A toy brand that sells online needs a free-standing dancing boy for children from three years. Switched on, the boy dances on his own two feet on a table or hard floor, arms moving too, while he plays tunes and flashes lights. He is a cheerful cartoon figure in a cap and overalls.

Parents open the parcel, fit cells and expect him to work, with nothing to build. Toys like this come back because something broke in the post, or because a child held a limb while it ran and the drive was ruined. Both must be prevented. Children will also lift him by a hand, pull his feet and lean on his head. Cells must stay out of a child's reach, yet a parent must be able to change them with a household screwdriver.

The maker moulds and assembles plastic toys. Assembly is by hand with screwdrivers and simple jigs, and only a few moulds may have side movements.

| Need | Target or limit |
|---|---|
| Volume | 200,000 a year |
| Height, width, depth, dancing | at most 225, 175, 110 mm |
| Mass with cells | at most 350 g |
| Supply | 4.5 V from household cells |
| Power while dancing | 1.6 W |
| Play on one set of cells | at least 3 h |
| Tempo | 45 to 90 sways a minute |
| Press on the head | 110 N |
| Pull on a hand or foot; push across a foot | 70 N |
| Standing, switched off | 10° slope, any direction |
| Drop on a hard floor | 0.85 m; cells stay enclosed |
| Gaps beside moving limbs | none that admits a 5 mm rod but not a 12 mm rod |
| Standards | EN 71-1, ASTM F963, IEC 62115 |

**Design reasoning**

## What the child does to it

Three cases size the toy: a limb held while the motor runs, 70 N on a hand or foot, and 110 N on the head. The first calls for something that slips or yields in each drive path. The others call for limbs held at both ends of their pivots, and a straight path from head to legs.

## Choices that fix the layout

| Question | Option | At the brief's limits | Result |
|---|---|---|---|
| Cells | three AAA | about 0.8 Ah / 0.45 A = 1.8 h | too short |
| | three C | about 126 g more than AA, so at least 380 g | too heavy |
| | **three AA** | about 1.8 Ah / 0.45 A = 4 h | chosen |
| Dance | lift each foot | on free ankles the weight must come over a pin 26 mm off centre; the body sways about 7 mm | falls back |
| | **shuffle, both soles down** | standing shoe carries 0.5 + 7/52 = 63% | chosen |
| Reduction | one worm, 115 teeth | wheel 57 mm across; at 35%, 0.7 × 115 × 0.35 = 28 mN m | little margin |
| | **four spur stages** | 0.7 × 115.2 × 0.65 = 52 mN m | chosen |
| Arms | rigid levers | 70 N down on a hand: 70 × 49 / 11.2 = 306 N on the lever's end | breaks |
| | **spring levers** | give way below 1 N at the fingers | chosen |

The belly is built in layers from back to front: cells, legs, gears. The cells' weight behind the ankles offsets the drive before them. The motor lies above the crank, shaft forward, so all axes run fore and aft and need only spur gears.

## A shuffle from two eccentrics

The crank turns at 66 mm above the floor. Two eccentrics, half a turn apart with a 3 mm throw, each carry the eye of one leg. A slot in the leg rides on a fixed 2 mm steel pin 23.3 mm from the crank. The leg therefore swings ±7.4° (arcsin 3/23.3) and also slides, and the foot follows a flat oval. The ankle is 32.9 mm from the pin, so play at the eye grows only 1.4 times at the foot. A sideways step of about 5 mm a turn is an estimate that depends on the floor.

The legs are one moulding used twice, one of them flipped. Each eye is 2.8 mm thick and lies to one side, so the two cross on the crank. Below it the leg is 9.2 mm deep and 8.6 mm wide. With 70 N across the foot, it rests on the edge of the belly opening about 22 mm above the ankle: 70 × 22 / 80 mm³ = 19 MPa, about half the yield of ABS.

The shoes rock freely on steel pins, so the soles stay flat.

## Torque, and where it slips

A 130-size brushed motor gives 0.7 mN m at 6,600 rpm on 4.5 V. Stages of 8:32, 10:32, 10:30 and 10:30 at module 0.5 make 115.2:1.

| Axis | Needs | Gets |
|---|---|---|
| Crank | 15 to 20 mN m (estimate) | 52 mN m rated |
| Clutch | slip before the motor stalls | slips near 90 mN m (estimate); stall gives 2.6 × 115.2 × 0.65 = 195 |
| Leg eye | carry the slipping load | 90 / 3 = 30 N over 11 × 2.8 mm, 1 MPa |
| Shoulder | about 1.5 mN m for the arm's weight | spring of 0.9 mN m per degree |

The clutch is a toothed ring on the crank shaft. A coil spring presses the output gear against it. The three middle gears run on plain steel pins, at no more than about 2,100 rpm, and the crank in plain bores at 57 to 72 rpm; at these light loads neither needs ball bearings.

## Arms that give way

A third eccentric lifts a yoke by 6 mm. Its slots move the levers of two torsion springs, 11.6 mm long, so each arm swings 30°. Wound 45°, a spring resists with 41 N mm, or 41 / 49 = 0.8 N at the fingers. The shoulder posts are carried in both torso halves: 70 N on a 10.4 mm span gives 182 N mm / 9.1 mm³ = 20 MPa.

## Head, lights and cells

The neck's flange is trapped between the torso halves, so no screw carries the head's weight. The 28 mm speaker sits behind three slots in the cap. Lamps shine through a clear dome, and one LED lights each clear hand. Lamps and tune together draw about 0.25 A (1 A in starting less the motor's 0.75 A), so fresh cells give 0.45 A × 4.5 V = 2.0 W, over the 1.6 W allowed. Resistors on the main board, to dim the lamps and soften the tune, are not in the model yet; they must bring the two down to 0.15 A.

The cell bay's lips keep a reversed cell's flat end off the plus contacts. A resettable fuse holds 0.9 A. The door hooks in at the top and closes with one screw, which a washer keeps in the door. An M2 pan head normally takes a size 0 cross driver; whether a household one fits has to be tried, or a larger screw used.

## Pieces and how they are made

At 200,000 a year, moulds pay for every plastic shape. Shells split at y = 0 and draw fore and aft; only the cap and rear head need slides.

| Pieces | Material | Process | What it asks |
|---|---|---|---|
| Torso, head, arms, cap, visor, fringe, pocket, door, knob | ABS | injection moulding | walls mostly 1.2 to 1.7 mm, draft |
| Legs, shoes, soles, ankle rings | ABS | injection moulding | ribbed shanks |
| Gear case, cover, hip plate | ABS | injection moulding | pilots that enter before the pins |
| Dome, hands | clear red PC | injection moulding | prisms in the dome's core |
| Gears, clutch ring, eccentrics, yoke | acetal | injection moulding | gate marks clear of running faces |
| Crank shaft | steel C10C | cold heading | collar and square formed, knurl rolled |
| Springs | spring steel | coiling, wire forming | arm springs left- and right-handed |
| Cell contacts | nickelled DC01 | stamping | barbs hold them in slots |
| Main and lamp boards | FR4 | etching | keyed sockets on the main board |

Bought parts are the motor with its capacitor, speaker, switch, LEDs, fuse, pins, clip, screws, washer, insert, lead sleeves, connectors and cells.

## Leads and the order of work

Eight leads of 0.8 mm pass the neck: supply, motor and two pairs for the hands. Notched ribs hold the hand leads and the minus lead. Each hand pair leaves its arm through a silicone sleeve. All leads end in keyed plugs with slack in the head.

1. Build the drive, with legs and shoes, as one unit.
2. Close each hand round its LED, and each arm round its hand and spring.
3. Screw the drive into the front torso, then lay in the arms and face.
4. Close the rear head, then the rear torso.
5. Plug in through the open top of the head; fit cap, dome, cells and door.

For repair, the dome's screw uncovers the two cap screws, and the lifted cap gives access to the plugs.

## Check against the brief

| Target | Verdict |
|---|---|
| 200,000 a year | met by moulded, stamped and headed parts; not costed |
| 225 × 175 × 110 mm | met: about 204 high at the top of the bob, 156 wide with arms level, 97 deep |
| 350 g | estimate 255 to 290 g; to be weighed |
| 4.5 V | met: three AA in series |
| 1.6 W | missed: 0.45 A × 4.5 V = 2.0 W on fresh cells. With resistors, 0.45 − 0.25 = 0.20 A for the motor and 0.15 A for lamps and tune would make 0.35 A × 4.5 V = 1.58 W, just within the limit; whether he is still bright and loud enough has to be tested |
| 3 h | about 4 h estimated; to be tested |
| 45 to 90 sways a minute | met at 4.5 V: 57 to 72; on tired cells, to be tested |
| 110 N on the head | to be tested; the clutch may slip and let the body settle to its lowest point |
| 70 N on limbs | leg 19 MPa, shoulder post 20 MPa with the pull along the arm; the thin hip plate, a pull on a foot and a fore-and-aft pull on a hand (70 × 49 = 3,430 N mm at the shoulder) are to be worked out and tested, and plate or post thickened if they fall short |
| 10° slope | about 11° sideways by estimate if he stops at the end of a sway ((24 − 7) mm / 90 mm), so little margin; about 17° fore and aft (28 mm / 90 mm) if the weight lies over the ankles; to be tested, and the ankles set wider if he falls |
| 0.85 m drop | to be tested, and again in his parcel for the post, whose packing has still to be designed |
| Finger gaps | missed. Beside the legs at most 13.1 − 8.6 = 4.5 mm is free, but the gap under each arm opens past 5 mm and nearly closes, and the gap between cuff and belly opens and closes too |
| Standards | to be tested; the finger gaps stand in the way |

The open cuff keeps the ankle free and the figure's look. The arm springs and the clutch limit the pinch but do not remove it. Before release, arms, belly and cuffs must be reshaped or the gaps covered, so that in no position of the limbs a gap admits a 5 mm rod but not a 12 mm rod. The model below still has these gaps.

design.py (build123d, millimetres) builds the pieces and their assembly, and ends with product, the parts list, where each made piece names the folder of its shop programs. Its other words: bodies: what moves as one, the first standing still; joins: how the copies of a body hold; joints: a tree, each at 0 in the pose drawn; holds_by: the pair that keeps a setting, or hand, or load; lifted: off the floor for this move; stops: copies that meet at the end of a range; loops: pins that close a linkage; couples: gears, screws, belts and cables; cables: drawn only; order: each copy with the way it comes from, and how far; show: about six seconds of the product at work; along: threaded on before the wire is fixed; yearly: how many are made in a year; spec: the ratings, loads, sizes and flows of such a product; turn: leaves its place by turning; drives: what moves each axis; balances: it walks, flies, swims or balances. Part 1 of 3:

FILE: design.py
"""Dancing Boy musical toy. Its back faces -y, its right hand +x; all that turns does so about y."""

import cmath
import math
from functools import cache

from build123d import *


# Sculpted bodies. A row guides the skin: height, half width, depth behind, depth before, fullness, side shift, waist.
TORSO = [(35.2, 4, 4, 4, 2.3), (35.7, 13, 13, 11, 2.3), (42.5, 31, 27, 25, 2.4), (54, 44, 35.5, 36, 2.4), (70, 48, 38.5, 39.5, 2.4),
         (86, 44.5, 36.5, 37, 2.5), (100, 34.5, 31, 31, 2.7), (112, 32.5, 27, 27, 2.7), (118.5, 28, 23, 23, 2.7)]
HEAD = [(119.6, 18, 16, 16, 2.4), (119.8, 25, 23, 23, 2.4), (123, 35.5, 29.5, 33, 2.5), (134, 40.1, 30.3, 39, 2.38),
        (148, 40, 33.5, 38.5, 2.35), (160, 39.3, 36, 35.5, 2.4), (172.5, 37, 35.5, 29, 2.3)]
CAP = [(-1, 41.7, 38.6, 38.6, 2.55), (12, 41.5, 38.3, 38.3, 2.45), (28, 41.2, 38, 38, 2.4), (41, 38, 36, 36, 2.2), (49.5, 29.2, 29.2, 29.2, 2)]
ARM = [(-7, 2.5, 2.5, 2.5, 2, -3), (-6.7, 6, 6, 6, 2, -3), (-2, 9, 8.5, 8.5, 2, -2.8), (5, 9.2, 8.7, 8.7, 2, -2.8),
       (15, 8.3, 8, 8, 2, -4.3), (23, 7.6, 7.5, 7.5, 2, -3.7), (28, 7.2, 7.2, 7.2, 2, -3)]
PALM = [(0.1, 6, 5, 5, 2.1, 0.6), (3, 6.2, 5.2, 5.2, 2.1, 0.6), (8, 8, 6, 6, 2.2, 0.9), (15.5, 9.2, 6.3, 6.3, 2.2, 1.5),
        (20.2, 5.8, 4.2, 4.2, 2.1, 1.8), (20.7, 2, 1.7, 1.7, 2, 1.6)]
THUMB = [(0, 4.4, 3.4, 3.4, 2, -0.8), (3.5, 5.8, 4.2, 4.2, 2, -1.2), (9, 4.5, 4, 4, 2), (12.4, 3, 2.8, 2.8, 2), (12.6, 1.6, 1.6, 1.6, 2)]
SHOE = [(5.2, 21.1, 28.5, 35.2, 2.6, 0, 0.07), (9, 21, 28.2, 35, 2.6, 0, 0.07), (16, 19.9, 25.5, 34.5, 2.45, -0.4, 0.05),
        (23, 17.6, 17.5, 31, 2.3, -1, 0.03), (27.8, 13, 9.5, 21, 2.2, -1.7, 0), (28.5, 7, 6, 8, 2, -2, 0)]
SOLE = [(0, 20.5, 27.7, 34.4, 2.6, 0, 0.07), (0.3, 21.5, 28.7, 35.4, 2.6, 0, 0.07), (1.8, 21.7, 28.9, 35.6, 2.6, 0, 0.07), (5.2, 21.8, 29, 35.7, 2.6, 0, 0.07)]
WAIST_AT, WAIST_LONG = 3, 11
DRAFT, BOSS_DRAFT, PIN_DRAFT = 1.5, 0.7, 0.55
TORSO_WALL, WALL, THIN = 1.7, 1.4, 1.2  # head and shoes are thin

# Tapping screws: shank, pilot, clearance, well, boss. The large one holds the flanks, head, cap and drive, the small one nearly all else.
LARGE, LARGE_PILOT, LARGE_CLEAR, LARGE_WELL, LARGE_BOSS = 2.3, 1.8, 2.5, 4.7, 4.6
SMALL, SMALL_PILOT, SMALL_CLEAR, SMALL_WELL, SMALL_BOSS = 2, 1.55, 2.2, 4.1, 4
SPIGOT, SEAT = 1, 2.5  # a front boss enters the rear one; the screw's head bears this far behind the seam
FINE, RUN, PLAY = 0.08, 0.12, 0.25  # the play of steel in the gear train, in other mouldings, and of one moulding in another
LEAD = 0.3  # the lead-in of bores and spigots

# Torso
TORSO_TOP = TORSO[-1][0]
RELIEF = 0.6  # the overalls stand proud of the shirt
ARMHOLE = [(33, 115.5), (30, 110.5), (28.8, 105), (32.4, 97), (38, 90.5), (47, 85)]
BACK_COLLAR, FRONT_COLLAR = (19.8, 114.2), (16.5, 107.5)
STRAP_X, STRAP_WIDE, BUTTON_Z, BUTTON_D = 20.8, 7.5, 104, 5.5
SHOULDER_X, SHOULDER_Z, SHOULDER_D, SHOULDER_HALF = 29, 104, 4.5, 5
FLANK_SCREW = (40, 80)
SEAT_SCREW_Z, SEAT_SCREW_Y = 38.2, -5.5
ARM_OPENING = (88.6, 112.2, 18.4)  # from, to, width
LEG_OPENING = (13.9, 27, 10)  # from, to, depth: so close round the leg's sweep that no 5 mm rod enters beside it
TORSO_LIP, HEAD_TABS, LIP = (50, 76), (142, 160), 1.2
DIMPLE_X, DIMPLE_Z, DIMPLE_D, DIMPLE_HOLE = 28.3, 74.6, 3.6, 1.2
POCKET_HALF, POCKET_Z, FLAP_Z, POCKET_PEGS = 16, (55, 91), (71, 78), (63, 85)
PEG_D, PEG_HOLE = 2, 2.2  # cemented pegs of pocket, fringe and visor
HAND_FORK, SUPPLY_FORKS = (8, -1, 108), ((-21.3, -6.9, 66), (-21.3, -6.9, 82))  # where notched ribs hold the leads

# Battery bay for three IEC LR6 (AA) cells, and its door
CELL_D, CELL_LONG, CELL_PITCH, CELL_Y = 14.3, 50.3, 15.2, -17
BAY_HALF, BAY_LOW, BAY_FLOOR = 22.7, 48.2, -9.8
CONTACT_T, CONTACT_HALF, CONTACT_HIGH, PIP_D, PIP_H, COLLAR_H, TAG_WIDE, TAG_LONG = 0.4, 6.8, 8, 2.5, 0.9, 0.8, 2.6, 11.5
BAY_LIP, MINUS_TAG_X = 1.85, 4.2  # a pip lies 0.55 behind the lip, well within the 1 mm nub of an LR6; the minus tag stands beside the hip
BARB, BARB_BITE = (0.25, 1.6), 0.1  # height and length of the barb on each edge of a contact
CELL_SPRING_D, CELL_SPRING_WIRE, CELL_SPRING_FITTED, CELL_SPRING_FREE = 4.8, 0.5, 3.6, 6.1
BAY_HIGH = BAY_LOW + 2 * CONTACT_T + PIP_H + CELL_LONG + CELL_SPRING_FITTED
DOOR_HALF, DOOR_LOW, DOOR_HIGH, DOOR_R, DOOR_GAP = 24, 45, 106.6, 1.5, 0.3
DOOR_SCREW_Z, EAR_D, EAR_Y, DOOR_SEAT_Y = 44, 6.4, (-25.5, -21.4), -22.8
DOOR_SCREW, DOOR_NECK, RETAINER = 6, (1.5, 2.8), (4, 1.6, 0.5)  # the washer springs over the thread onto the screw's neck and keeps it in the door
INSERT, INSERT_HOLE = (3, 4), 2.9  # an M2 heat-set insert is drawn at its body; its knurl stands 0.3 over that and melts into the hole
INSERT_Y = EAR_Y[1] + RETAINER[2]
TAB_HALF, TAB_T, TAB_ROOT, TAB_TIP = 6, 1.6, -26.3, (-25.4, 108.8)
DOOR_RIBS, DOOR_SPINE = (62, 90), 3

# Head
NECK, NECK_STEM, NECK_FLANGE, NECK_BORE = (23, 20), (17, 14), (19.5, 16.5), (15.6, 12.6)  # half width and depth
NECK_CORNER = 9
HEAD_TOP, FACE_TOP = HEAD[-1][0], 167
HEAD_SCREW = (24.8, 130.4)
SWITCH_Z, SWITCH_TRAVEL, RECESS_Y, RECESS = 130.4, 4, -28.4, (19, 8.6)
KNOB, KNOB_FLANGE, KNOB_TOP = (7.4, 5.6), (16.6, 7.4), -31.3
KNOB_BACK = RECESS_Y + 2 * THIN + 0.1
BOARD, BOARD_Z, BOARD_Y, BOARD_T, BOARD_SCREW = (42, 33), 140, -17.7, 1.2, (15.5, SWITCH_Z)
# Keyed JST connectors: pitch, length beyond the end pins, depth, height of the socket, height with its plug, pin, hole
JST = {"XH": (2.5, 4.9, 5.75, 7, 9.8, 0.64, 1), "PH": (2, 3.9, 4.5, 6, 8, 0.5, 0.8), "ZH": (1.5, 3, 3.5, 4.5, 5.6, 0.5, 0.7)}
CONNECTORS = {"Supply": ("XH", 2), "Motor": ("PH", 2), "Crown": ("ZH", 3), "Small": ("ZH", 2)}  # series and ways
SOCKETS = {"supply": ("Supply", (10, -1)), "motor": ("Motor", (-10, -1)), "crown": ("Crown", (4.5, 13)),
           "speaker": ("Small", (-5, 13)), "right": ("Small", (14.5, 13)), "left": ("Small", (-14.5, 13))}
PAD_PITCH, PAD_HOLE, SWITCH_HOLE, WIRE_D = 2, 0.6, 1.6, 0.8
HEAD_MOUTH = (14, 12)  # half width and depth of the notch in the head's top, over the sockets
SPEAKER_Z, SPEAKER_Y, GRILLE = 155.5, -30.4, (149.5, 154.5, 159.5, 164.5)
GUSSET = ((-26, 138), (BOARD_Y, 150), (BOARD_Y, 159), (-6, 169))  # it also backs the main board
EYE, EYE_SIZE, NOSE_Z, NOSE_D, MOUTH_Z, MOUTH_HALF = (14.5, 140.5), (2, 4.8), 134, 6, 128.5, 4
FRINGE_EDGE, FRINGE_LOBE = [(33, 151.3), (22, 150.6), (5, 151), (-8, 153), (-15.5, 156)], [(-15.5, 156), (-20, 151.5), (-27, 148.5), (-33, 149.5)]
FRINGE_PEGS = ((14, 156), (-6, 157.5))

# Cap, dome and visor
CAP_TILT = 15
CAP_PLACE = Pos(0, 5.5, 141.3) * Rot(CAP_TILT, 0, 0)
CAP_WALL, CAP_TOP, CAP_DECK = 1.2, CAP[-1][0], 48
CAP_RIM = [(-50, 6), (-22, 3.1), (-5, 2.8), (11, 5), (25, 9.5), (50, 15)]
SOUND_PITCH, SOUND_AT, SOUND_SLOT = 7.9, 27.5, (12, 1.5)
CAP_SCREW, CAP_POST_TOP, LAMP_SCREW, CROWN_WINDOW = (20, -14), 184.4, (10, 0), 12
CAP_STAYS = ((27, -18, HEAD_TOP - 0.35), (22, 25, FACE_TOP - 0.35))  # x and inner edge of each pair of ribs in the cap, and the level of their feet
DOME_D, DOME_TOP, DOME_OVAL, DOME_BUTTON, DOME_SEAT = 56.3, 57.2, 31, 10, 56.5  # the crown is an ellipsoid of this half width
PRISMS, PRISM_RINGS, PRISM_H = 32, 6, 0.6
LAMP_BOARD_D, LAMP_BOARD_T, LAMP_BOARD_HOLE = 32, 1, 6
VISOR_ROOT, VISOR_LEAN, VISOR_R, VISOR_T, VISOR_RIM, VISOR_ROUND = (41, 163), 25, 80, 1.5, 3.4, 0.6
VISOR_EDGE = [(0, 162.6), (16, 161.8), (28, 159.2), (36.5, 158.6), (41.3, 165), (41.6, 174.5), (35.4, 185.6), (21.5, 194.8), (0, 197.6)]
VISOR_PEG, VISOR_HOLE, VISOR_GUSSET = (15, 168), (15, 17.9), 7  # a peg on the toy and in the cap, and the rib over it

# Arms and hands
ARM_RAISED, WRIST, WRIST_V = 20, ARM[-1][0], ARM[-1][5]
ARM_SCREW, ARM_SEAT = (16.6, -3.4), 5.3
HAND_SCREW, HAND_SEAT, HAND_SPIGOT, HAND_PILOT = (10.9, 1.9), 3.7, 1.4, 1.7
THUMB_AT, THUMB_LEAN = (6.3, 2.4), 16
WRIST_NECK, WRIST_FLANGE, LED_AT = (7.6, 6.2), (9.6, 7.4), -1
SLEEVE, SLEEVE_AT, SLEEVE_ANGLE, SLEEVE_HOLE = (3.3, 1.7, 7), (-2.2, -6.7), 215, 3  # grips the lamp leads where they leave the arm

# Shoes
ANKLE_X, ANKLE_Z = 26, 18
CUFF_TILT, CUFF_FOOT, CUFF_TOP = 17, (-1.7, 20, 14.2), (-2.7, 37.4, 11.6)  # x, z and radius of its end circles
RING_Z, RING_HIGH, RING_T = (30.8, 35), 2.2, 1.35
CUFF_RIBS, CUFF_RIB_R, CUFF_RIB_PROUD = (45, 135, 225, 315), 1, (0.25, 0.45)  # they rise out of the cuff toward its rim, and clock the rings
LACE_Y, LACE = (17, 22.5), (24, 3.2)
TOE_OUT = 3
SOLE_SCREWS, SOLE_BOSS = (-19.5, 27), 6.5

# Drive. Its own frame has the crank at the origin and z toward the toy's front.
CRANK_Z, THROW, ECCENTRIC_D, ECCENTRIC_T = 66, 3, 11, 3
DRIVE_PLACE = Plane((0, 0, CRANK_Z), (-1, 0, 0), (0, 1, 0)).location
HIP, HIP_BOSS = (16.5, -16.5), 6.2
PIN_D, PIN_LONG, PIN_MID, PIN_SHORT, END_PLAY = 2, 20, 18, 12, 0.35
PRESS = 0.03  # of the pinion, and of the ankle pins, which the soles trap as well
LEG_HALF, LEG_WIDE, LEG_FLANGE, LEG_WEB, LEG_SHIFT, LEG_DRAFT = 4.6, 8.6, 2.8, 2.2, 0.8, 0.6
EYE_D, EYE_Z, EYE_RAMPS = 15.4, (0.1, 2.9), (14.2, 16.3, 18)  # from the eye: where the leg thickens behind, where before, and where it is full
MODULE, SHIFT, BACKLASH = 0.5, 0.33, 0.04
STAGES = ((8, 32), (10, 32), (10, 30), (10, 30))  # pinion and wheel, from the motor on: 115.2 to 1
PINION_Z = ((22.9, 26.3), (21.4, 23.9), (19, 21.8), (13.2, 19.4))
WHEEL_Z = ((23.9, 25.4), (21.8, 23.4), (19.4, 21.2), (13.7, 16.2))
CENTRES = [MODULE * sum(stage) / 2 for stage in STAGES]
MOTOR_AT, MOTOR_FACE = 23j, 21
FIRST_AT = MOTOR_AT - 1j * CENTRES[0]
SECOND_AT = FIRST_AT + cmath.rect(CENTRES[1], math.radians(-35))
THIRD_AT = cmath.rect(CENTRES[3], cmath.phase(SECOND_AT) - math.acos(abs(SECOND_AT) / (2 * CENTRES[3])))
AXES = (MOTOR_AT, FIRST_AT, SECOND_AT, THIRD_AT, 0j)
CASE_BACK, CASE_SEAM, COVER_IN, PIN_TOP, HIP_PIN_Z = 6.1, 21, 26.7, 28, -6.8
PIN_Z = (PIN_TOP - PIN_SHORT, PIN_TOP - PIN_SHORT, PIN_TOP - PIN_LONG)
CASE_LOW, CASE_HIGH = (39.6, -13.2, 17), (23.6, 8, 32.3)  # width, from, to
COVER_PILOTS, LOW_POST, PILOT_H = ((15.1, 20.2), (-15.1, 20.2)), (0, -16.6), 3  # two screw bosses enter the cover before any pin does
COVER_SCREWS = ((COVER_PILOTS[0], CASE_SEAM + PILOT_H), (COVER_PILOTS[1], CASE_SEAM + PILOT_H), (LOW_POST, CASE_SEAM))
MOUNTS, MOUNT_D, MOUNT_DEEP, MOUNT_T, MOUNT_WEB = [(x, y) for x in (24.5, -24.5) for y in (13, -9)], 7.4, 7, 2.2, 7
THRUST = LEG_HALF + 0.15  # the legs slide between faces this far from the middle
HIP_PLATE_Z, HIP_PILOTS = -THRUST, ((17, 9), (-17, 9))
HIP_POSTS = (*HIP_PILOTS, LOW_POST)
HIP_PLATE = [(3.2, -19.8), (3.2, -13), (13.2, -13), (13.2, -19.8), (19.8, -19.8), (19.8, -12), (12, -2), (20.8, 6), (20.8, 12.8), (13, 12.8), (8, 6)]
SHAFT_D, SHAFT_SQUARE, SHAFT_TAIL, SHAFT_NOSE, SHAFT_COLLAR = 3.5, 2.4, 2.3, 3, 6.2
SHAFT_Z = (-6.2, -3, 6, 7.7, 8.5, 20.2, 28.2)  # tail, square, journal, collar, gear seat, nose, end
CLUTCH_D, CLUTCH_T, CLUTCH_TEETH, CLUTCH_TOOTH = 9, 2, 6, 0.6
CLIP_GROOVE, CLIP_SLOT, CLIP_D, CLIP_T, CLIP_Z = 2.3, 0.65, 6, 0.6, WHEEL_Z[3][1] + CLUTCH_T  # DIN 6799
CLUTCH_SPRING_D, CLUTCH_SPRING_WIRE, CLUTCH_SPRING_FREE = 6, 0.7, 6.7
YOKE_Z, YOKE_HALF, YOKE_LOW = (3.2, 5.9), 11.6, -9
GATE_WELL, GEAR_GATE, ECCENTRIC_GATE = (1.8, 0.6), (PIN_D / 2 + 0.5, 0), (2.2, 3.2)  # across and deep, and its place in a gear and in an eccentric
PINION_WINDOW = 4.4  # in the cover; it clears the motor's shaft and the pinion's gate mark

# The yoke works each arm through a torsion spring, which gives when the arm is held or forced
ARM_SWING = 15
LEVER = THROW / math.sin(math.radians(ARM_SWING))
HOOK_X = SHOULDER_X - LEVER * math.cos(math.radians(ARM_SWING))
LEVER_WIRE, COIL_R, COIL_PITCH, COIL_ANGLE, COIL_TOP = 0.8, 4, 0.9, 1130, 1.4
ANCHOR_LEG, HOOK_R, HOOK_TIPS = 8, 1.6, (4.8, 5.8)
COIL_ROOM, LEVER_SLIT = (4.7, 2.2), (75, 210)  # radius and depth in each half; from and to, in degrees

# Bought units
MOTOR_D, MOTOR_FLATS, MOTOR_LONG, MOTOR_CAP, MOTOR_TABS, MOTOR_TAB_X = 20.1, 15.1, 25, 5, 3, 6.6
MOTOR_BOSS, MOTOR_BOSS_H, MOTOR_SHAFT, MOTOR_SHAFT_LONG = 6.1, 1.6, 2, 9
MOTOR_BELL, MOTOR_VENT, CRADLE_DRAFT = 10.4, 8, 1.1  # the cradle also takes the 130 can with a 10 mm rear boss and side tags
SPEAKER_D, SPEAKER_H, SPEAKER_RIM, SPEAKER_RIM_H, SPEAKER_TRAY, SPEAKER_FLOOR, SPEAKER_CUP = 28, 5, 2, 0.6, 2.6, 22, 13.5
SWITCH, SWITCH_LEVER, SWITCH_PITCH = (12.7, 6.9, 8), (4, 3, 4), 4.7
FUSE_D, FUSE_T, FUSE_PITCH, FUSE_LEAD, FUSE_HIGH = 7.9, 3, 5.1, 0.5, 6

UP, DOWN = (Align.CENTER, Align.CENTER, Align.MIN), (Align.CENTER, Align.CENTER, Align.MAX)
ALONG_ARM = Plane((0, 0, 0), (0, 0, 1), (1, 0, 0))


def tan(degrees):
    return math.tan(math.radians(degrees))


def xy(point):
    return point.real, point.imag


def blend(rows, t):
    """The row at t, 0 to 1, on the fair curve that the given rows guide."""
    degree = min(3, len(rows) - 1)
    spans = len(rows) - degree
    knots = [0] * degree + list(range(spans + 1)) + [spans] * degree
    k = min(max(int(t * spans), 0), spans - 1)
    near = [(*row, 0, 0)[:7] for row in rows[k:k + degree + 1]]
    for r in range(1, degree + 1):
        shares = [(t * spans - knots[k + r + j]) / (knots[k + degree + 1 + j] - knots[k + r + j]) for j in range(len(near) - 1)]
        near = [[p + (q - p) * share for p, q in zip(a, b)] for a, b, share in zip(near, near[1:], shares)]
    return near[0]


def inset_row(rows, t, inset):
    """That row, moved into the body square to its skin."""
    row, ahead = blend(rows, t), blend(rows, t + 1e-4)
    slopes = [math.atan2(ahead[i] - row[i], ahead[0] - row[0]) for i in (1, 2, 3)]
    return [row[0] + inset * sum(map(math.sin, slopes)) / 3, *(r - inset * math.cos(s) for r, s in zip(row[1:4], slopes)), *row[4:]]


def level(rows, height, inset=0):
    """The t at which the skin reaches a height."""
    low, high = -0.01 if height > rows[0][0] else -0.2, 1.2
    for _ in range(40):
        middle = (low + high) / 2
        low, high = (middle, high) if inset_row(rows, middle, inset)[0] < height else (low, middle)
    return low


def section(row, side, slant, past):
    """A level outline; with side, the half before (1) or behind (-1) the seam, drafted along y."""
    z, half, back, front, fullness, shift, waist = row

    def point(angle):
        c, s = math.cos(angle), math.sin(angle)
        r = (abs(c) ** fullness + abs(s) ** fullness) ** (-1 / fullness)
        y = (front if s > 0 else back) * r * s
        narrow = waist * (math.exp(-((y - WAIST_AT) / WAIST_LONG) ** 2) - y / front / 2)
        return Vector(shift + r * c * (half * (1 - narrow) - tan(DRAFT) * side * y), y, z - slant * side * y)

    if not side:
        return Wire([Edge.make_spline([point(k * math.pi / 14) for k in range(28)], periodic=True, parameters=list(range(29)))])
    reach = past / (front if side > 0 else back)
    step = (math.pi + 2 * reach) / 16
    points = [point(side * (k * step - reach)) for k in range(17)]
    ways = [Vector(-tan(DRAFT), way * side, -way * slant) * (step * (front if side > 0 else back)) for way in (1, -1)]
    return Wire([Edge.make_spline(points, ways, parameters=list(range(17)), scale=False), Edge.make_line(points[-1], points[0])])


def skin(rows, inset=0, side=0, low=None, high=None, past=0, at=Plane.XY):
    """The solid that the rows guide, less a wall of inset, from low to high. A half reaches past its seam by past."""
    start, end = 0 if low is None else level(rows, low, inset), 1 if high is None else level(rows, high, inset)
    count = 2 if len(rows) == 2 else 2 * len(rows) + 1
    marks = [start + (end - start) * i / (count - 1) for i in range(count)]
    return Solid.make_loft([at.location * section(inset_row(rows, t, inset), side, tan(1) * (2 * t - 1), past) for t in marks], count == 2)


def depth(rows, x, z, side, inset=0):
    """The y of a half's skin at x and z."""
    _, half, back, front, fullness, *_ = inset_row(rows, level(rows, z, inset), inset)
    return side * (front if side > 0 else back) * (1 - (abs(x) / (half - tan(DRAFT) * back)) ** fullness) ** (1 / fullness)


def oval(size, low, high, side, grow=0, past=0):
    """A half slice of the neck."""
    return skin([(z, size[0] + grow, size[1] + grow, size[1] + grow, 2.4) for z in (low, high)], side=side, past=past)


def facing(side, y):
    """A sketch plane across y that looks to the front (1) or the back (-1); z is up in it."""
    return Plane((0, y, 0), (-side, 0, 0), (0, side, 0))


def cone(start, end, d, draft=BOSS_DRAFT):
    """A boss or core pin, d across at start, that grows toward end."""
    way = Vector(end) - Vector(start)
    plane = Plane(start, z_dir=way)
    if not draft:
        return Solid.make_cylinder(d / 2, way.length, plane)
    return Solid.make_cone(d / 2, d / 2 + way.length * tan(draft), way.length, plane)


def post(at, start, end, d, draft=BOSS_DRAFT):
    """The same along y, at (x, z)."""
    return cone((at[0], start, at[1]), (at[0], end, at[1]), d, draft)


def stud(at, start, end, d, draft=BOSS_DRAFT):
    """The same along z, at (x, y)."""
    return cone((*at, start), (*at, end), d, draft)


def bore(at, start, mouth, d, lead=LEAD, draft=0, past=0.5):
    """A hole along z, d across at start, with a lead-in at its mouth."""
    way, r = math.copysign(1, mouth - start), d / 2 + (abs(mouth - start) - lead) * tan(draft)
    outline = [(0, start), (d / 2, start), (r, mouth - way * lead), (r + lead, mouth), (r + lead, mouth + way * past), (0, mouth + way * past)]
    return Pos(*at) * Solid.revolve(Face(Wire.make_polygon([(r, 0, z) for r, z in outline])), 360, Axis.Z)


def spaced(count, pitch):
    return [(k - (count - 1) / 2) * pitch for k in range(count)]


def block(x, y, z):
    """A box between pairs of coordinates."""
    return Solid.make_box(*(abs(b - a) for a, b in (x, y, z)), Plane((min(x), min(y), min(z))))


def rib(x, y, z, draft=BOSS_DRAFT):
    """A box of these sizes at y[0] that grows toward y[1]."""
    grow = abs(y[1] - y[0]) * tan(draft)
    ends = [Wire.make_polygon([(u, v, w) for u, w in ((min(x) - g, min(z) - g), (max(x) + g, min(z) - g), (max(x) + g, max(z) + g), (min(x) - g, max(z) + g))])
            for v, g in zip(y, (0, grow))]
    return Solid.make_loft(ends, True)


def fork(at, tip, root):
    """A rib along y whose notched tip holds leads that run along z."""
    x, y, z = at
    with BuildPart() as holder:
        add(rib((x - 2.2, x + 2.2), (tip, root), (z - THIN / 2, z + THIN / 2), 0.5))
        add(block((x - WIRE_D / 2 - 0.02, x + WIRE_D / 2 + 0.02), (2 * tip - y, y + math.copysign(0.9, root - tip)), (z - 2, z + 2)), mode=Mode.SUBTRACT)
    return holder.part


def pair(at):
    return (at[0], at[1]), (-at[0], at[1])


# ---------------------------------------------------------------- torso

def lip(side):
    """The tongue of the front shell, or the room for it in the rear one."""
    play = 0.05 * side
    tongue = skin(TORSO, TORSO_WALL / 2 + play, 1, past=LIP - 3 * play)
    return tongue & block((-60, 60), (-5, 1), (TORSO_LIP[0] + 4 * play, TORSO_LIP[1] - 4 * play))


def shell_openings():
    """Arm, leg and neck openings, which the two torso shells share."""
    low, high, wide = ARM_OPENING
    inner, outer, deep = LEG_OPENING
    with BuildPart() as openings:
        for way in (1, -1):
            with BuildSketch(Plane.YZ.offset(way * (SHOULDER_X - 3))):
                with Locations((0, (low + high) / 2)):
                    SlotOverall(high - low, wide, rotation=90)
            extrude(amount=way * 40)
            with BuildSketch(Plane.XY.offset(15)):
                with Locations((way * (inner + outer) / 2, 0)):
                    RectangleRounded(outer - inner, deep, 0.5)
            extrude(amount=34)
        with BuildSketch(Plane.XY.offset(TORSO_TOP - 4)):
            RectangleRounded(2 * NECK_STEM[0] + 0.3, 2 * NECK_STEM[1] + 0.3, NECK_CORNER + 0.15)
        extrude(amount=25)
    return openings.part


def torso_shell(side):
    collar_half, collar_z = FRONT_COLLAR if side > 0 else BACK_COLLAR
    with BuildPart() as shell:
        add(skin(TORSO, side=side))
        with BuildPart(mode=Mode.SUBTRACT):  # the shirt lies below the overalls
            with BuildSketch(facing(side, -side)):
                with BuildLine():
                    Spline(ARMHOLE)
                    Polyline(ARMHOLE[-1], (ARMHOLE[-1][0], ARMHOLE[0][1]), ARMHOLE[0])
                make_face()
            extrude(amount=40, dir=(side * tan(1), side, -tan(1)))
            mirror(about=Plane.YZ)
            with BuildSketch(facing(side, side * 8)):
                Polygon((-collar_half, collar_z), (collar_half, collar_z), (collar_half + 2, 122), (-collar_half - 2, 122), align=None)
            extrude(amount=30)
            add(skin(TORSO, RELIEF, side, high=TORSO_TOP + 1, past=2), mode=Mode.SUBTRACT)
        add(lip(side), mode=Mode.ADD if side > 0 else Mode.SUBTRACT)
        add(skin(TORSO, TORSO_WALL, side, high=TORSO_TOP - WALL, past=2), mode=Mode.SUBTRACT)
        add(shell_openings(), mode=Mode.SUBTRACT)
    return shell.part


SHOULDERS, FLANKS, SEAT_SCREW = pair((SHOULDER_X, SHOULDER_Z)), pair(FLANK_SCREW), (0, SEAT_SCREW_Z)
SHOULDER_END = -SHOULDER_HALF - 0.2 - SPIGOT
DRIVE_MOUNTS = [(-x, CRANK_Z + y) for x, y in MOUNTS]


def make_torso_front():
    with BuildPart() as front:
        add([post(at, SHOULDER_HALF + 0.2, 30, SHOULDER_D + 0.9) for at in SHOULDERS])
        add([post(at, 0.5, 30, LARGE_BOSS + 0.03) for at in FLANKS])
        add([rib((x, x * 1.2), (2, 25), (z - 0.45, z + 0.45)) for x, z in FLANKS])
        add(post(SEAT_SCREW, 0, 20, SMALL_BOSS))
        add([post(at, CASE_SEAM, 40, LARGE_BOSS + 0.6) for at in DRIVE_MOUNTS])
        add([rib((x - THIN / 2, x + THIN / 2), (CASE_SEAM + 1, 40), (z - MOUNT_WEB, z + MOUNT_WEB)) for x, z in DRIVE_MOUNTS])  # their webs carry the body on the drive
        add([fork((x, y, HAND_FORK[2]), y - 1.5, 35) for x, y in pair(HAND_FORK)])
        add(skin(TORSO, 1.1, 1, past=2), mode=Mode.INTERSECT)
        add([post(at, SHOULDER_END, SHOULDER_HALF + 0.3, SHOULDER_D - 0.1) for at in SHOULDERS])  # the arms turn on these, and their ends enter the rear shell
        add([post(at, -SPIGOT, 0.5, LARGE_BOSS) for at in FLANKS])
        add(torso_shell(1))
        with BuildPart():  # straps with their buttons
            with BuildSketch(facing(1, 10)):
                with Locations(*pair((STRAP_X, BUTTON_Z + 4.5))):
                    SlotCenterToCenter(9, STRAP_WIDE, rotation=90)
            extrude(amount=25)
            add(skin(TORSO, -0.6, 1), mode=Mode.INTERSECT)
            add(skin(TORSO, 1.1, 1, high=TORSO_TOP + 1, past=2), mode=Mode.SUBTRACT)
        with BuildPart():
            add([post(at, 10, 35, BUTTON_D, 0) for at in pair((STRAP_X, BUTTON_Z))])
            add(skin(TORSO, -1.3, 1), mode=Mode.INTERSECT)
            add(skin(TORSO, 0.3, 1, past=2), mode=Mode.SUBTRACT)
        add([post(at, 5, -8, SMALL_PILOT - 0.15) for at in SHOULDERS], mode=Mode.SUBTRACT)
        add([post(at, 9, -2, LARGE_PILOT - 0.15) for at in FLANKS], mode=Mode.SUBTRACT)
        add(post(SEAT_SCREW, 7.3, -2, SMALL_PILOT, 0), mode=Mode.SUBTRACT)
        add([post(at, depth(TORSO, *at, 1) - 2, CASE_SEAM - 1, LARGE_PILOT - 0.15) for at in DRIVE_MOUNTS], mode=Mode.SUBTRACT)
        add([post((0, z), 25, 45, PEG_HOLE, 0) for z in POCKET_PEGS], mode=Mode.SUBTRACT)
    return front.part


def door_outline(grow, draft=0):
    with BuildPart() as outline:
        with BuildSketch(facing(-1, -5)):
            with Locations((0, (DOOR_LOW + DOOR_HIGH) / 2)):
                RectangleRounded(2 * (DOOR_HALF + grow), DOOR_HIGH - DOOR_LOW + 2 * grow, DOOR_R + grow)
        extrude(amount=40, taper=-draft)
    return outline.part


def dimple(x):
    y = depth(TORSO, x, DIMPLE_Z, -1)
    return [cone((x, y + 0.8, DIMPLE_Z), (x, y - 2.2, DIMPLE_Z), DIMPLE_HOLE, 56), post((x, DIMPLE_Z), y + 4, y, DIMPLE_HOLE - 0.1, 0)]


# Each contact plate: its middle, its half width, the end wall that it lies on, and the way it faces
CONTACTS = [(-CELL_PITCH, CONTACT_HALF, BAY_LOW, 1), (CELL_PITCH / 2, CONTACT_HALF + CELL_PITCH / 2, BAY_LOW, 1),
            (-CELL_PITCH / 2, CONTACT_HALF + CELL_PITCH / 2, BAY_HIGH, -1), (CELL_PITCH, CONTACT_HALF, BAY_HIGH, -1)]
TAG_SLOTS = [(x + MINUS_TAG_X * (way > 0), z + way * 0.5) for x, half, z, way in CONTACTS if half == CONTACT_HALF]


def bay_room():
    """The room for the cells, with the ribs between them and the slots for the contacts."""
    foot, edge = CELL_Y + CONTACT_HIGH / 2, BARB[0] - BARB_BITE - CONTACT_HIGH / 2 * tan(BOSS_DRAFT)
    with BuildPart() as room:
        add(rib((-BAY_HALF, BAY_HALF), (BAY_FLOOR, -45), (BAY_LOW + BAY_LIP, BAY_HIGH - BAY_LIP)))
        add([rib((x - 0.5, x + 0.5), (BAY_FLOOR - 5, BAY_FLOOR + 1), (BAY_LOW + 4, BAY_HIGH - 4)) for x in (CELL_PITCH / 2, -CELL_PITCH / 2)], mode=Mode.SUBTRACT)
        for x, half, z, way in CONTACTS:
            add(rib((x - half + 1.2, x + half - 1.2), (foot, -45), (z + way * 0.2, z + way * 3)))
            add(rib((x - half - edge, x + half + edge), (foot, -45), (z, z + way * (CONTACT_T + 0.1))))
        add([block((x - TAG_WIDE / 2 - 0.2, x + TAG_WIDE / 2 + 0.2), (foot - 1, -5), (z - 0.55, z + 0.45 if z < 70 else z + 0.55)) for x, z in TAG_SLOTS])
    return room.part


def make_torso_rear():
    with BuildPart() as rear:
        add(door_outline(1.1, 1))  # the ledge that the door lies on
        add(skin(TORSO, 2.8, -1, past=2), mode=Mode.SUBTRACT)
        add(rib((-BAY_HALF - THIN, BAY_HALF + THIN), (BAY_FLOOR + THIN, -45), (BAY_LOW - THIN, BAY_HIGH + THIN)))
        add([post(at, -SHOULDER_HALF - 0.2, -30, SHOULDER_D + 2.3) for at in SHOULDERS])
        add([post(at, 0, -30, LARGE_WELL + 2.2) for at in FLANKS])
        add([rib((x, x * 1.2), (-1.5, -25), (z - 0.5, z + 0.5)) for x, z in FLANKS])
        add(post(SEAT_SCREW, 0.5 + SEAT_SCREW_Y + 1, -25, SMALL_WELL + 2))
        add(post(SEAT_SCREW, 0, SEAT_SCREW_Y, SMALL_BOSS + 0.4))
        add(post((0, DOOR_SCREW_Z), EAR_Y[1] + WALL, -30, EAR_D + 2.2))
        add(post((0, DOOR_SCREW_Z), INSERT_Y + INSERT[1] + 2, EAR_Y[1], 2 * INSERT[0]))
        add([fork(at, at[1] + 1, BAY_FLOOR + 0.5) for at in SUPPLY_FORKS])
        add(skin(TORSO, 1.1, -1, past=2), mode=Mode.INTERSECT)
        add(torso_shell(-1))
        with BuildPart(mode=Mode.SUBTRACT):
            add(door_outline(DOOR_GAP))
            add(skin(TORSO, WALL + 0.1, -1, past=2), mode=Mode.SUBTRACT)
        add(bay_room(), mode=Mode.SUBTRACT)
        add(tab_room(), mode=Mode.SUBTRACT)
        add(post((0, DOOR_SCREW_Z), EAR_Y[1], -35, EAR_D + 0.3), mode=Mode.SUBTRACT)
        add(post((0, DOOR_SCREW_Z), INSERT_Y, EAR_Y[1] - 1, RETAINER[0] + 0.3, 0), mode=Mode.SUBTRACT)
        add(post((0, DOOR_SCREW_Z), INSERT_Y + INSERT[1] + 1, INSERT_Y - 1, INSERT_HOLE, 0), mode=Mode.SUBTRACT)
        add([post(at, SHOULDER_END - WALL, -40, SMALL_WELL) for at in SHOULDERS], mode=Mode.SUBTRACT)
        add([post(at, SHOULDER_END, -SHOULDER_HALF, SHOULDER_D, 6) for at in SHOULDERS], mode=Mode.SUBTRACT)
        add([post(at, -SEAT, -40, LARGE_WELL) for at in FLANKS], mode=Mode.SUBTRACT)
        add([post(at, -SPIGOT, 1, LARGE_BOSS + PLAY) for at in FLANKS], mode=Mode.SUBTRACT)
        add([post(at, -9, 1, LARGE_CLEAR, 0) for at in FLANKS], mode=Mode.SUBTRACT)
        add(post(SEAT_SCREW, SEAT_SCREW_Y, -30, SMALL_WELL), mode=Mode.SUBTRACT)
        add([post(at, -9, 1, SMALL_CLEAR, 0) for at in (SEAT_SCREW, *SHOULDERS)], mode=Mode.SUBTRACT)
        for x in (DIMPLE_X, -DIMPLE_X):
            for tool in dimple(x):
                add(tool, mode=Mode.SUBTRACT)
    return rear.part


def tab_room():
    """The gap in the ledge through which the door's tab reaches under the shell."""
    y, z = TAB_TIP
    with BuildPart() as room:
        with BuildSketch(Plane.YZ):
            Polygon((-32, BAY_HIGH - 1), (y + 2.5, BAY_HIGH - 1), (y + 2.5, z + 0.5), (y, z + 0.5), (TAB_ROOT - 0.15, DOOR_HIGH + 0.2), (-32, DOOR_HIGH + 0.2), align=None)
        extrude(amount=TAB_HALF + 0.3, both=True)
    return room.part


def make_door():
    with BuildPart() as door:
        add([rib((x - 0.45, x + 0.45), (CELL_Y - CELL_D / 2 - 0.7, -45), (BAY_LOW + 2.9, BAY_HIGH - 2.6)) for x in (DOOR_SPINE, -DOOR_SPINE)])
        add(skin(TORSO, 6.5, -1, low=BAY_LOW, high=BAY_HIGH), mode=Mode.SUBTRACT)
        add([rib((-BAY_HALF + 3, BAY_HALF - 3), (CELL_Y - CELL_D / 2 - 0.5, -45), (z - 0.45, z + 0.45)) for z in DOOR_RIBS])  # keep the cells down
        add(post((0, DOOR_SCREW_Z), EAR_Y[1], -32, EAR_D - 0.1))
        with BuildPart(mode=Mode.INTERSECT):
            add(skin(TORSO, 0.4, -1))
            add(block((-EAR_D, EAR_D), (EAR_Y[0], -10), (DOOR_SCREW_Z - EAR_D, DOOR_LOW + 1)))
        with BuildPart():
            add(door_outline(0))
            add(skin(TORSO, side=-1), mode=Mode.INTERSECT)
            add(skin(TORSO, WALL, -1, past=2), mode=Mode.SUBTRACT)
        with BuildSketch(Plane.YZ):  # the tab hooks under the shell
            Polygon((TAB_ROOT - 1.5, DOOR_HIGH - 0.1), (TAB_ROOT - 1.5, DOOR_HIGH - 1.5), (TAB_ROOT + TAB_T - 0.2, DOOR_HIGH - 1.4), (TAB_TIP[0] + THIN, TAB_TIP[1]), TAB_TIP,
                    (TAB_ROOT, DOOR_HIGH - 0.1), align=None)
        extrude(amount=TAB_HALF, both=True)
        add(post((0, DOOR_SCREW_Z), DOOR_SEAT_Y, -35, SMALL_WELL + 0.2), mode=Mode.SUBTRACT)
        add(post((0, DOOR_SCREW_Z), -15, -25, SMALL_CLEAR, 0), mode=Mode.SUBTRACT)
        for tool in dimple(0):
            add(tool, mode=Mode.SUBTRACT)
    return door.part


def make_pocket():
    low, high = POCKET_Z
    with BuildPart() as pocket:
        with BuildSketch(facing(1, 20)):
            Polygon((0, FLAP_Z[0]), (POCKET_HALF + 1, FLAP_Z[1]), (POCKET_HALF + 0.5, high), (-POCKET_HALF - 0.5, high), (-POCKET_HALF - 1, FLAP_Z[1]), align=None)
            fillet(vertices(), 2.5)
        extrude(amount=25)
        add(skin(TORSO, -2.2, 1), mode=Mode.INTERSECT)
        with BuildPart():
            with BuildSketch(facing(1, 20)):
                with Locations((0, (low + high) / 2 - 2)):
                    RectangleRounded(2 * POCKET_HALF, high - low - 4, 4)
            extrude(amount=25)
            add(skin(TORSO, -1.3, 1), mode=Mode.INTERSECT)
        add(skin(TORSO, -0.05, 1, past=2), mode=Mode.SUBTRACT)
        add([post((0, z), depth(TORSO, 0, z, 1) - 2.4, depth(TORSO, 0, z, 1) + 0.7, PEG_D, 0) for z in POCKET_PEGS])
    return pocket.part


# ---------------------------------------------------------------- head

HEAD_SCREWS, BOARD_SCREWS, CAP_SCREWS = pair(HEAD_SCREW), pair(BOARD_SCREW), pair(CAP_SCREW)


def neck_slice(size, low, high, side, corner, slant=(0, 0)):
    """Half of a level slice of the neck; its lower and upper faces fall away from the seam by slant degrees."""
    with BuildPart() as piece:
        with BuildSketch(Plane.XY.offset(low - 1)):
            Trapezoid(2 * size[0], size[1], 90 - DRAFT, align=(Align.CENTER, Align.MIN), rotation=90 - 90 * side)
            fillet(vertices().group_by(Axis.Y)[-1 if side > 0 else 0], corner)
        extrude(amount=high - low + 2)
        with BuildSketch(Plane.YZ):
            edge = [(-side, low + tan(slant[0])), (side * 30, low - 30 * tan(slant[0])), (side * 30, high - 30 * tan(slant[1])), (-side, high + tan(slant[1]))]
            Polygon(*edge[::side], align=None)
        extrude(amount=40, both=True, mode=Mode.INTERSECT)
    return piece.part


def neck_bore():
    with BuildPart() as bore:
        with BuildSketch(Plane.XY.offset(95)):
            RectangleRounded(2 * NECK_BORE[0], 2 * NECK_BORE[1], NECK_CORNER + 1)
        extrude(amount=29)
    return bore.part


def head_shell(side):
    ledge = TORSO_TOP - WALL - 0.18
    with BuildPart() as shell:
        add(skin(HEAD, side=side, high=FACE_TOP if side > 0 else None))
        add(oval(NECK, TORSO_TOP + 0.02, HEAD[0][0] + 2.2, side))
        add(neck_slice(NECK_STEM, ledge - 0.8, TORSO_TOP + 1, side, NECK_CORNER))  # stem and flange lock it in the torso
        add(neck_slice(NECK_FLANGE, ledge - 1.8, ledge, side, NECK_CORNER + 2, (-1, 1)))
        add(skin(HEAD, THIN, side, high=FACE_TOP + 2 if side > 0 else HEAD_TOP - THIN, past=2), mode=Mode.SUBTRACT)
        add(neck_bore(), mode=Mode.SUBTRACT)
    return shell.part


def make_head_front():
    tabs = [(way, inset_row(HEAD, level(HEAD, z, THIN), THIN)[1], z) for z in HEAD_TABS for way in (1, -1)]
    with BuildPart() as face:
        add([post(at, 0.5, 40, LARGE_BOSS + 0.03) for at in HEAD_SCREWS])
        add([rib((way * (x - 1.4), way * (x + 2)), (0, 20), (z - 0.55, z + 0.55)) for way, x, z in tabs])
        add(skin(HEAD, THIN / 2, 1, past=2), mode=Mode.INTERSECT)
        add([block((way * (x - 1.35), way * (x - 0.15)), (-LIP, 0.5), (z - 0.5, z + 0.5)) for way, x, z in tabs])  # align the rear shell
        add([post(at, -SPIGOT, 0.5, LARGE_BOSS) for at in HEAD_SCREWS])
        add(head_shell(1))
        with BuildPart():  # eyes and nose
            with BuildSketch(facing(1, 25)):
                with Locations(*pair(EYE)):
                    Ellipse(*EYE_SIZE)
            extrude(amount=20)
            add(skin(HEAD, -0.4, 1), mode=Mode.INTERSECT)
            with Locations(Pos(0, depth(HEAD, 0, NOSE_Z, 1) - 1.4, NOSE_Z) * Rot(0, 0, -90)):
                Sphere(NOSE_D / 2)
            add(skin(HEAD, THIN / 2, 1, past=2), mode=Mode.SUBTRACT)
        with BuildPart(mode=Mode.SUBTRACT):  # mouth
            with BuildSketch(facing(1, 25)):
                with BuildLine() as smile:
                    ThreePointArc((-MOUTH_HALF, MOUTH_Z + 1), (0, MOUTH_Z), (MOUTH_HALF, MOUTH_Z + 1))
                SlotArc(smile.wire(), 0.8)
            extrude(amount=20)
            add(skin(HEAD, 0.3, 1, past=2), mode=Mode.SUBTRACT)
        add([post(at, 9, -2, LARGE_PILOT - 0.15) for at in HEAD_SCREWS], mode=Mode.SUBTRACT)
        add([post(at, 25, 45, PEG_HOLE, 0) for at in FRINGE_PEGS], mode=Mode.SUBTRACT)
    return face.part


def head_mouth():
    half, deep = HEAD_MOUTH
    with BuildPart() as mouth:
        with BuildSketch(Plane.XY.offset(HEAD_TOP - 3)):
            with Locations((0, 1 - (deep + 1) / 2)):
                Trapezoid(2 * half + 2, deep + 1, 80, rotation=180)
            fillet(vertices().group_by(Axis.Y)[0], 4)
        extrude(amount=4)
    return mouth.part


def make_head_rear():
    with BuildPart() as nape:
        add([post(at, 0, -40, LARGE_WELL + 2.2) for at in HEAD_SCREWS])
        add([post(at, BOARD_Y, -40, SMALL_BOSS + 0.2) for at in BOARD_SCREWS])
        add(rib((-RECESS[0] / 2 - 1.2, RECESS[0] / 2 + 1.2), (RECESS_Y + THIN, -40), (SWITCH_Z - 5.5, SWITCH_Z + 6.5)))
        add(post((0, SPEAKER_Z), SPEAKER_Y + 1.4, -40, SPEAKER_D + 2.6))  # speaker seat
        add(post((0, SPEAKER_Z), -40, SPEAKER_Y + 2, SPEAKER_D - 3), mode=Mode.SUBTRACT)
        add(post((0, SPEAKER_Z), SPEAKER_Y, SPEAKER_Y + 2, SPEAKER_D + 0.4), mode=Mode.SUBTRACT)
        with BuildPart():  # gussets under the posts for the cap
            with BuildSketch(Plane.YZ):
                Polygon((-40, HEAD_TOP), (-40, GUSSET[0][1]), *GUSSET, (GUSSET[-1][0], HEAD_TOP), align=None)
            extrude(amount=30, both=True)
            add([rib((x - 0.5, x + 0.5), (0, -41), (SWITCH_Z, HEAD_TOP + 1), 0.55) for x, _ in CAP_SCREWS], mode=Mode.INTERSECT)
        add(skin(HEAD, THIN / 2, -1, high=HEAD_TOP - THIN / 2, past=2), mode=Mode.INTERSECT)
        add(head_shell(-1))
        add(head_mouth(), mode=Mode.SUBTRACT)
        add([stud(at, CAP_POST_TOP, HEAD_TOP - 1, LARGE_BOSS) for at in CAP_SCREWS])  # posts for the cap
        add([stud(at, HEAD_TOP + 1, CAP_POST_TOP + 1, LARGE_PILOT - 0.15) for at in CAP_SCREWS], mode=Mode.SUBTRACT)
        with BuildSketch(facing(-1, RECESS_Y)):  # finger recess round the knob
            with Locations((0, SWITCH_Z + 0.3)):
                Trapezoid(RECESS[0] - 1, RECESS[1], 80, rotation=180)
            fillet(vertices().group_by(Axis.Y)[0], 3)
            fillet(vertices().group_by(Axis.Y)[-1], 1)
        extrude(amount=6, taper=-10, mode=Mode.SUBTRACT)
        with BuildSketch(facing(-1, -25)):
            with Locations((0, SWITCH_Z)):
                SlotOverall(KNOB[0] + SWITCH_TRAVEL + 0.6, KNOB[1] + 0.4)
            with Locations(*[(0, z) for z in GRILLE]):
                SlotOverall(17, 2.8)
        extrude(amount=15, mode=Mode.SUBTRACT)
        add([post(at, -SEAT, -40, LARGE_WELL - 0.1) for at in HEAD_SCREWS], mode=Mode.SUBTRACT)
        add([post(at, -SPIGOT, 1, LARGE_BOSS + PLAY) for at in HEAD_SCREWS], mode=Mode.SUBTRACT)
        add([post(at, -4, 1, LARGE_CLEAR, 0) for at in HEAD_SCREWS], mode=Mode.SUBTRACT)
        add([post(at, BOARD_Y - 9, BOARD_Y + 1, SMALL_PILOT, 0) for at in BOARD_SCREWS], mode=Mode.SUBTRACT)
    return nape.part


def below_rim(lift=0):
    """All that lies under the cap's rim, in the cap's frame."""
    rim = [(y, z + lift) for y, z in CAP_RIM]
    with BuildPart() as under:
        with BuildSketch(Plane.YZ):
            with BuildLine():
                Spline(rim)
                Polyline(rim[-1], (70, rim[-1][1]), (70, -40), (-70, -40), (-70, rim[0][1]), rim[0])
            make_face()
        extrude(amount=70, both=True)
    return under.part


def make_fringe():
    with BuildPart() as fringe:
        with BuildSketch(facing(-1, 45)):
            with BuildLine():
                Spline(FRINGE_EDGE)
                Spline(FRINGE_LOBE)
                Polyline(FRINGE_LOBE[-1], (FRINGE_LOBE[-1][0], 166), (FRINGE_EDGE[0][0], 166), FRINGE_EDGE[0])
            make_face()
        extrude(amount=35)
        add(CAP_PLACE * below_rim(-0.15), mode=Mode.INTERSECT)
        add(skin(HEAD, -1.3, 1), mode=Mode.INTERSECT)
        add(skin(HEAD, -0.05, 1, past=2), mode=Mode.SUBTRACT)
        add([post(at, depth(HEAD, *at, 1) - 2.2, depth(HEAD, *at, 1) + 0.7, PEG_D, 0) for at in FRINGE_PEGS])
    return fringe.part

def make_knob():
    """Along z from the back of its flange."""
    high = KNOB_BACK - KNOB_TOP
    with BuildPart() as knob:
        with BuildSketch():
            RectangleRounded(*KNOB_FLANGE, 1.5)
        extrude(amount=THIN)
        with BuildSketch(Plane.XY.offset(THIN)):
            SlotOverall(*KNOB)
        extrude(amount=high - THIN, taper=1)
        fillet(faces().sort_by(Axis.Z)[-1].edges(), 0.5)
        with BuildSketch(Plane.XY.offset(high - 0.2)):  # grip ribs
            SlotOverall(4.4, 1, rotation=90)
            with Locations((1.9, 0), (-1.9, 0)):
                SlotOverall(3.2, 1, rotation=90)
        extrude(amount=0.7)
        with BuildSketch():  # socket for the switch lever
            Rectangle(SWITCH_LEVER[0] + 0.2, SWITCH_LEVER[1] + 0.2)
        extrude(amount=high - THIN, mode=Mode.SUBTRACT)
    return knob.part


# ---------------------------------------------------------------- cap

def sound_slots():
    with BuildPart() as slots:
        with BuildSketch(facing(-1, -34)):
            with Locations((0, SOUND_AT)), GridLocations(SOUND_PITCH, 0, 3, 1):
                SlotOverall(*SOUND_SLOT, rotation=90)
        extrude(amount=8)
    return slots.part


def visor_holes():
    with BuildPart() as holes:
        with BuildSketch(facing(1, 33)):
            with Locations(*pair(VISOR_HOLE)):
                SlotOverall(PEG_HOLE + 0.8, PEG_HOLE, rotation=90)
        extrude(amount=9)
    return holes.part


CAP_SEATS = [tuple((CAP_PLACE.inverse() * Pos(*at, CAP_POST_TOP + WALL / 2)).position)[:2] for at in CAP_SCREWS]


def make_cap():
    with BuildPart() as cap:
        add(skin(CAP))
        add(skin(CAP, CAP_WALL, low=-2, high=CAP_DECK - CAP_WALL), mode=Mode.SUBTRACT)
        add(below_rim(), mode=Mode.SUBTRACT)
        for x, y, top in CAP_STAYS:  # ribs that stand on the walls of the head
            with BuildPart():
                with BuildSketch(Plane.XY.offset(10)):
                    with Locations(*pair((x, y + math.copysign(10, y)))):
                        Rectangle(1, 20)
                extrude(amount=CAP_DECK - 11, taper=-0.5)
                add(skin(CAP, CAP_WALL / 2), mode=Mode.INTERSECT)
                add(CAP_PLACE.inverse() * block((-50, 50), (-60, 60), (100, top)), mode=Mode.SUBTRACT)
        add(stud((0, 0), CAP_DECK, CAP_TOP + 1, DOME_D + 0.5, 1), mode=Mode.SUBTRACT)
        add(stud((0, 0), DOME_SEAT - WALL, CAP_DECK - 0.5, SMALL_BOSS + 0.2))  # post for the dome
        add(stud((0, 0), CAP_DECK - 0.2, DOME_SEAT, SMALL_PILOT - 0.1), mode=Mode.SUBTRACT)
        add(stud(LAMP_SCREW, CAP_DECK - 8.8, CAP_DECK - 0.5, SMALL_BOSS))  # boss for the lamp board
        add(stud(LAMP_SCREW, CAP_DECK - 7.7, CAP_DECK + 1, SMALL_PILOT - 0.1), mode=Mode.SUBTRACT)
        add([stud(at, CAP_DECK - 3, CAP_DECK + 1, 5.4, 0) for at in CAP_SEATS], mode=Mode.SUBTRACT)
        with BuildPart():  # level seats for the screws into the head
            add([stud(at, CAP_DECK - 4, CAP_DECK + 2, 7.6, 0) for at in CAP_SEATS])
            add(CAP_PLACE.inverse() * block((-30, 30), (-30, 0), (CAP_POST_TOP, CAP_POST_TOP + WALL)), mode=Mode.INTERSECT)
        with BuildSketch(Plane.XY.offset(CAP_DECK - 3)):  # screw holes and the window for the lamps' plug
            with Locations(*CAP_SEATS):
                SlotOverall(LARGE_CLEAR + 0.4, LARGE_CLEAR, rotation=90)
            with Locations((0, CROWN_WINDOW)):
                SlotOverall(9.5, 4.5)
        extrude(amount=5, mode=Mode.SUBTRACT)
        add(sound_slots(), mode=Mode.SUBTRACT)
        add(visor_holes(), mode=Mode.SUBTRACT)
    return cap.part


def dome_height(r, inset=0):
    """The height of the crown at a radius."""
    rise = (DOME_TOP - CAP_TOP) / (1 - math.sqrt(1 - (DOME_D / 2 / DOME_OVAL) ** 2))
    return DOME_TOP - rise + (rise - inset) * math.sqrt(1 - (r / (DOME_OVAL - inset)) ** 2)


def dome_line(start, end, inset=0):
    return [(r, dome_height(r, inset)) for r in (start + (end - start) * math.sin(k * math.pi / 14) for k in range(8))]


def prism_room():
    """The room under the dome, whose roof is a field of four-sided prisms that scatter the light."""
    inner, outer = DOME_BUTTON / 2 + 1.5, DOME_D / 2 - THIN

    def point(ring, spoke, drop=0):
        r = inner + (outer - inner) * ring / PRISM_RINGS
        return Vector(*xy(cmath.rect(r, 2 * math.pi * spoke / PRISMS)), dome_height(r, THIN) - drop)

    def foot(spoke):
        return Vector(point(PRISM_RINGS, spoke).X, point(PRISM_RINGS, spoke).Y, CAP_DECK - 1)

    facets = [[point(0, k) for k in range(PRISMS)], [foot(k) for k in range(PRISMS)]]
    for k in range(PRISMS):
        facets.append([point(PRISM_RINGS, k), point(PRISM_RINGS, k + 1), foot(k + 1), foot(k)])
        for ring in range(PRISM_RINGS):
            base = [point(ring, k), point(ring + 1, k), point(ring + 1, k + 1), point(ring, k + 1)]
            facets += [[base[i - 1], base[i], point(ring + 0.5, k + 0.5, PRISM_H)] for i in range(4)]
    return Solid(Shell([Face(Wire.make_polygon(corners)) for corners in facets])).fix()


def make_dome():
    r, button = DOME_D / 2, DOME_BUTTON / 2
    with BuildPart() as dome:
        with BuildSketch(Plane.XZ.rotated((0, 0, 45))):
            with BuildLine():
                Polyline((0, DOME_TOP + 1.1), (0, CAP_DECK), (r, CAP_DECK), (r, CAP_TOP))
                Spline(dome_line(button, r))
                RadiusArc((button, dome_height(button)), (button - 2.2, DOME_TOP + 1.1), -2.6)
                Line((button - 2.2, DOME_TOP + 1.1), (0, DOME_TOP + 1.1))
            make_face()
        revolve(axis=Axis.Z)
        for quarter in range(4):  # the seams of the cap, as raised ribs
            with BuildSketch(Plane.XZ.rotated((0, 0, 90 * quarter))):
                with BuildLine():
                    crest, root = (dome_line(button - 0.6, r - 0.6, inset) for inset in (-0.45, 0.4))
                    Spline(crest)
                    Spline(root)
                    Line(crest[0], root[0])
                    Line(crest[-1], root[-1])
                make_face()
            extrude(amount=0.45, both=True)
        add(prism_room(), mode=Mode.SUBTRACT)
        add(stud((0, 0), DOME_SEAT - WALL, DOME_SEAT, SMALL_WELL + 2.4))
        add(stud((0, 0), DOME_SEAT, DOME_TOP + 2, SMALL_WELL, 3), mode=Mode.SUBTRACT)
        add(stud((0, 0), DOME_SEAT - 3, DOME_TOP, SMALL_CLEAR, 0), mode=Mode.SUBTRACT)
    return dome.part


def visor_drum(inset):
    """The leaning cylinder on which the visor lies."""
    frame = Plane((0, *VISOR_ROOT), (1, 0, 0), (0, math.sin(math.radians(VISOR_LEAN)), math.cos(math.radians(VISOR_LEAN))))
    return Solid.make_cylinder(VISOR_R - inset, 160, Plane(frame.from_local_coords((0, -VISOR_R, -70)), -frame.y_dir, frame.z_dir))


def visor_outline(inset, draft):
    """The visor seen from the front, drawn along y."""
    middle, half, high = (VISOR_EDGE[0][1] + VISOR_EDGE[-1][1]) / 2, max(x for x, _ in VISOR_EDGE), (VISOR_EDGE[-1][1] - VISOR_EDGE[0][1]) / 2
    edge = VISOR_EDGE + [(-x, z) for x, z in VISOR_EDGE[-2:0:-1]]
    ends = []
    for y in (10, 60):
        less = inset + (VISOR_ROOT[0] - y) * tan(draft)
        ends.append(Wire([Edge.make_spline([(x * (1 - less / half), y, middle + (z - middle) * (1 - less / high)) for x, z in edge], periodic=True, parameters=list(range(len(edge) + 1)))]))
    return Solid.make_loft(ends, True)


def make_visor():
    with BuildPart() as visor:
        add(visor_outline(0, 1))
        add(visor_drum(0), mode=Mode.INTERSECT)
        fillet(faces().filter_by(GeomType.CYLINDER)[0].edges(), VISOR_ROUND)
        add(visor_drum(VISOR_RIM), mode=Mode.SUBTRACT)
        with BuildPart(mode=Mode.SUBTRACT):  # a rim stands round its back
            add(visor_outline(1.6, -1))
            add(visor_drum(VISOR_T), mode=Mode.INTERSECT)
        with BuildPart():  # saddles, gussets and pegs
            add([post(at, 30, 45, PEG_D + 1.6) for at in pair(VISOR_PEG)])
            add([rib((x - 0.5, x + 0.5), (25, 50), (z + 1, z + VISOR_GUSSET), 0.5) for x, z in pair(VISOR_PEG)])
            add(visor_drum(VISOR_T / 2), mode=Mode.INTERSECT)
        add(CAP_PLACE * skin(CAP, -0.05), mode=Mode.SUBTRACT)
        add([post(at, 33, 38, PEG_D, 0) for at in pair(VISOR_PEG)])
    return visor.part


# ---------------------------------------------------------------- arms and hands

def wrist_bar(size, start, end, grow=0):
    """A bar along the arm, centred on the x axis."""
    with BuildPart() as bar:
        with BuildSketch(Plane.YZ.offset(start)):
            RectangleRounded(size[1] + 2 * grow, size[0] + 2 * grow, size[1] / 2 - 0.6 + grow)
        extrude(amount=end - start)
    return bar.part


def shoulder_flat(side, wall):
    """The root of the arm is flat where it lies between the bosses of the torso."""
    x, y = 4.3 + wall, SHOULDER_HALF - wall
    with BuildPart() as flat:
        with BuildSketch():
            Polygon(*[(u, side * v) for u, v in ((-15, y), (x, y), (x + 0.5, y + 8), (-15, y + 8))][::side], align=None)
        extrude(amount=20, both=True)
    return flat.part


def along_sleeve(s, y=0):
    """A point of the right arm, s from the sleeve's inner end."""
    x, z = xy(complex(*SLEEVE_AT) + cmath.rect(s, math.radians(SLEEVE_ANGLE)))
    return x, y, z


def arm_ways():
    """The wrist opening, and the hole for the sleeve."""
    return [Pos(0, 0, WRIST_V) * wrist_bar(WRIST_NECK, WRIST - 3, WRIST + 25, 0.1), cone(along_sleeve(0), along_sleeve(25), SLEEVE_HOLE, 0)]


COIL_END = 180 + ARM_SWING - ARM_RAISED - math.degrees(math.acos(COIL_R / LEVER))
ANCHOR = cmath.rect(1, math.radians(COIL_END - COIL_ANGLE)) * complex(COIL_R, -ANCHOR_LEG)
LEVER_TIP, COIL_FOOT = cmath.rect(LEVER, math.radians(180 + ARM_SWING - ARM_RAISED)), COIL_TOP - COIL_PITCH * COIL_ANGLE / 360


def lever_slit():
    """The gap in the front half through which the spring's leg swings."""
    with BuildPart() as slit:
        with BuildSketch(Plane.XZ.offset(1)):
            Polygon((0, 0), *[xy(cmath.rect(LEVER, math.radians(angle))) for angle in (LEVER_SLIT[0], sum(LEVER_SLIT) / 2, LEVER_SLIT[1])], align=None)
        extrude(amount=-1 - COIL_ROOM[1])
    return slit.part
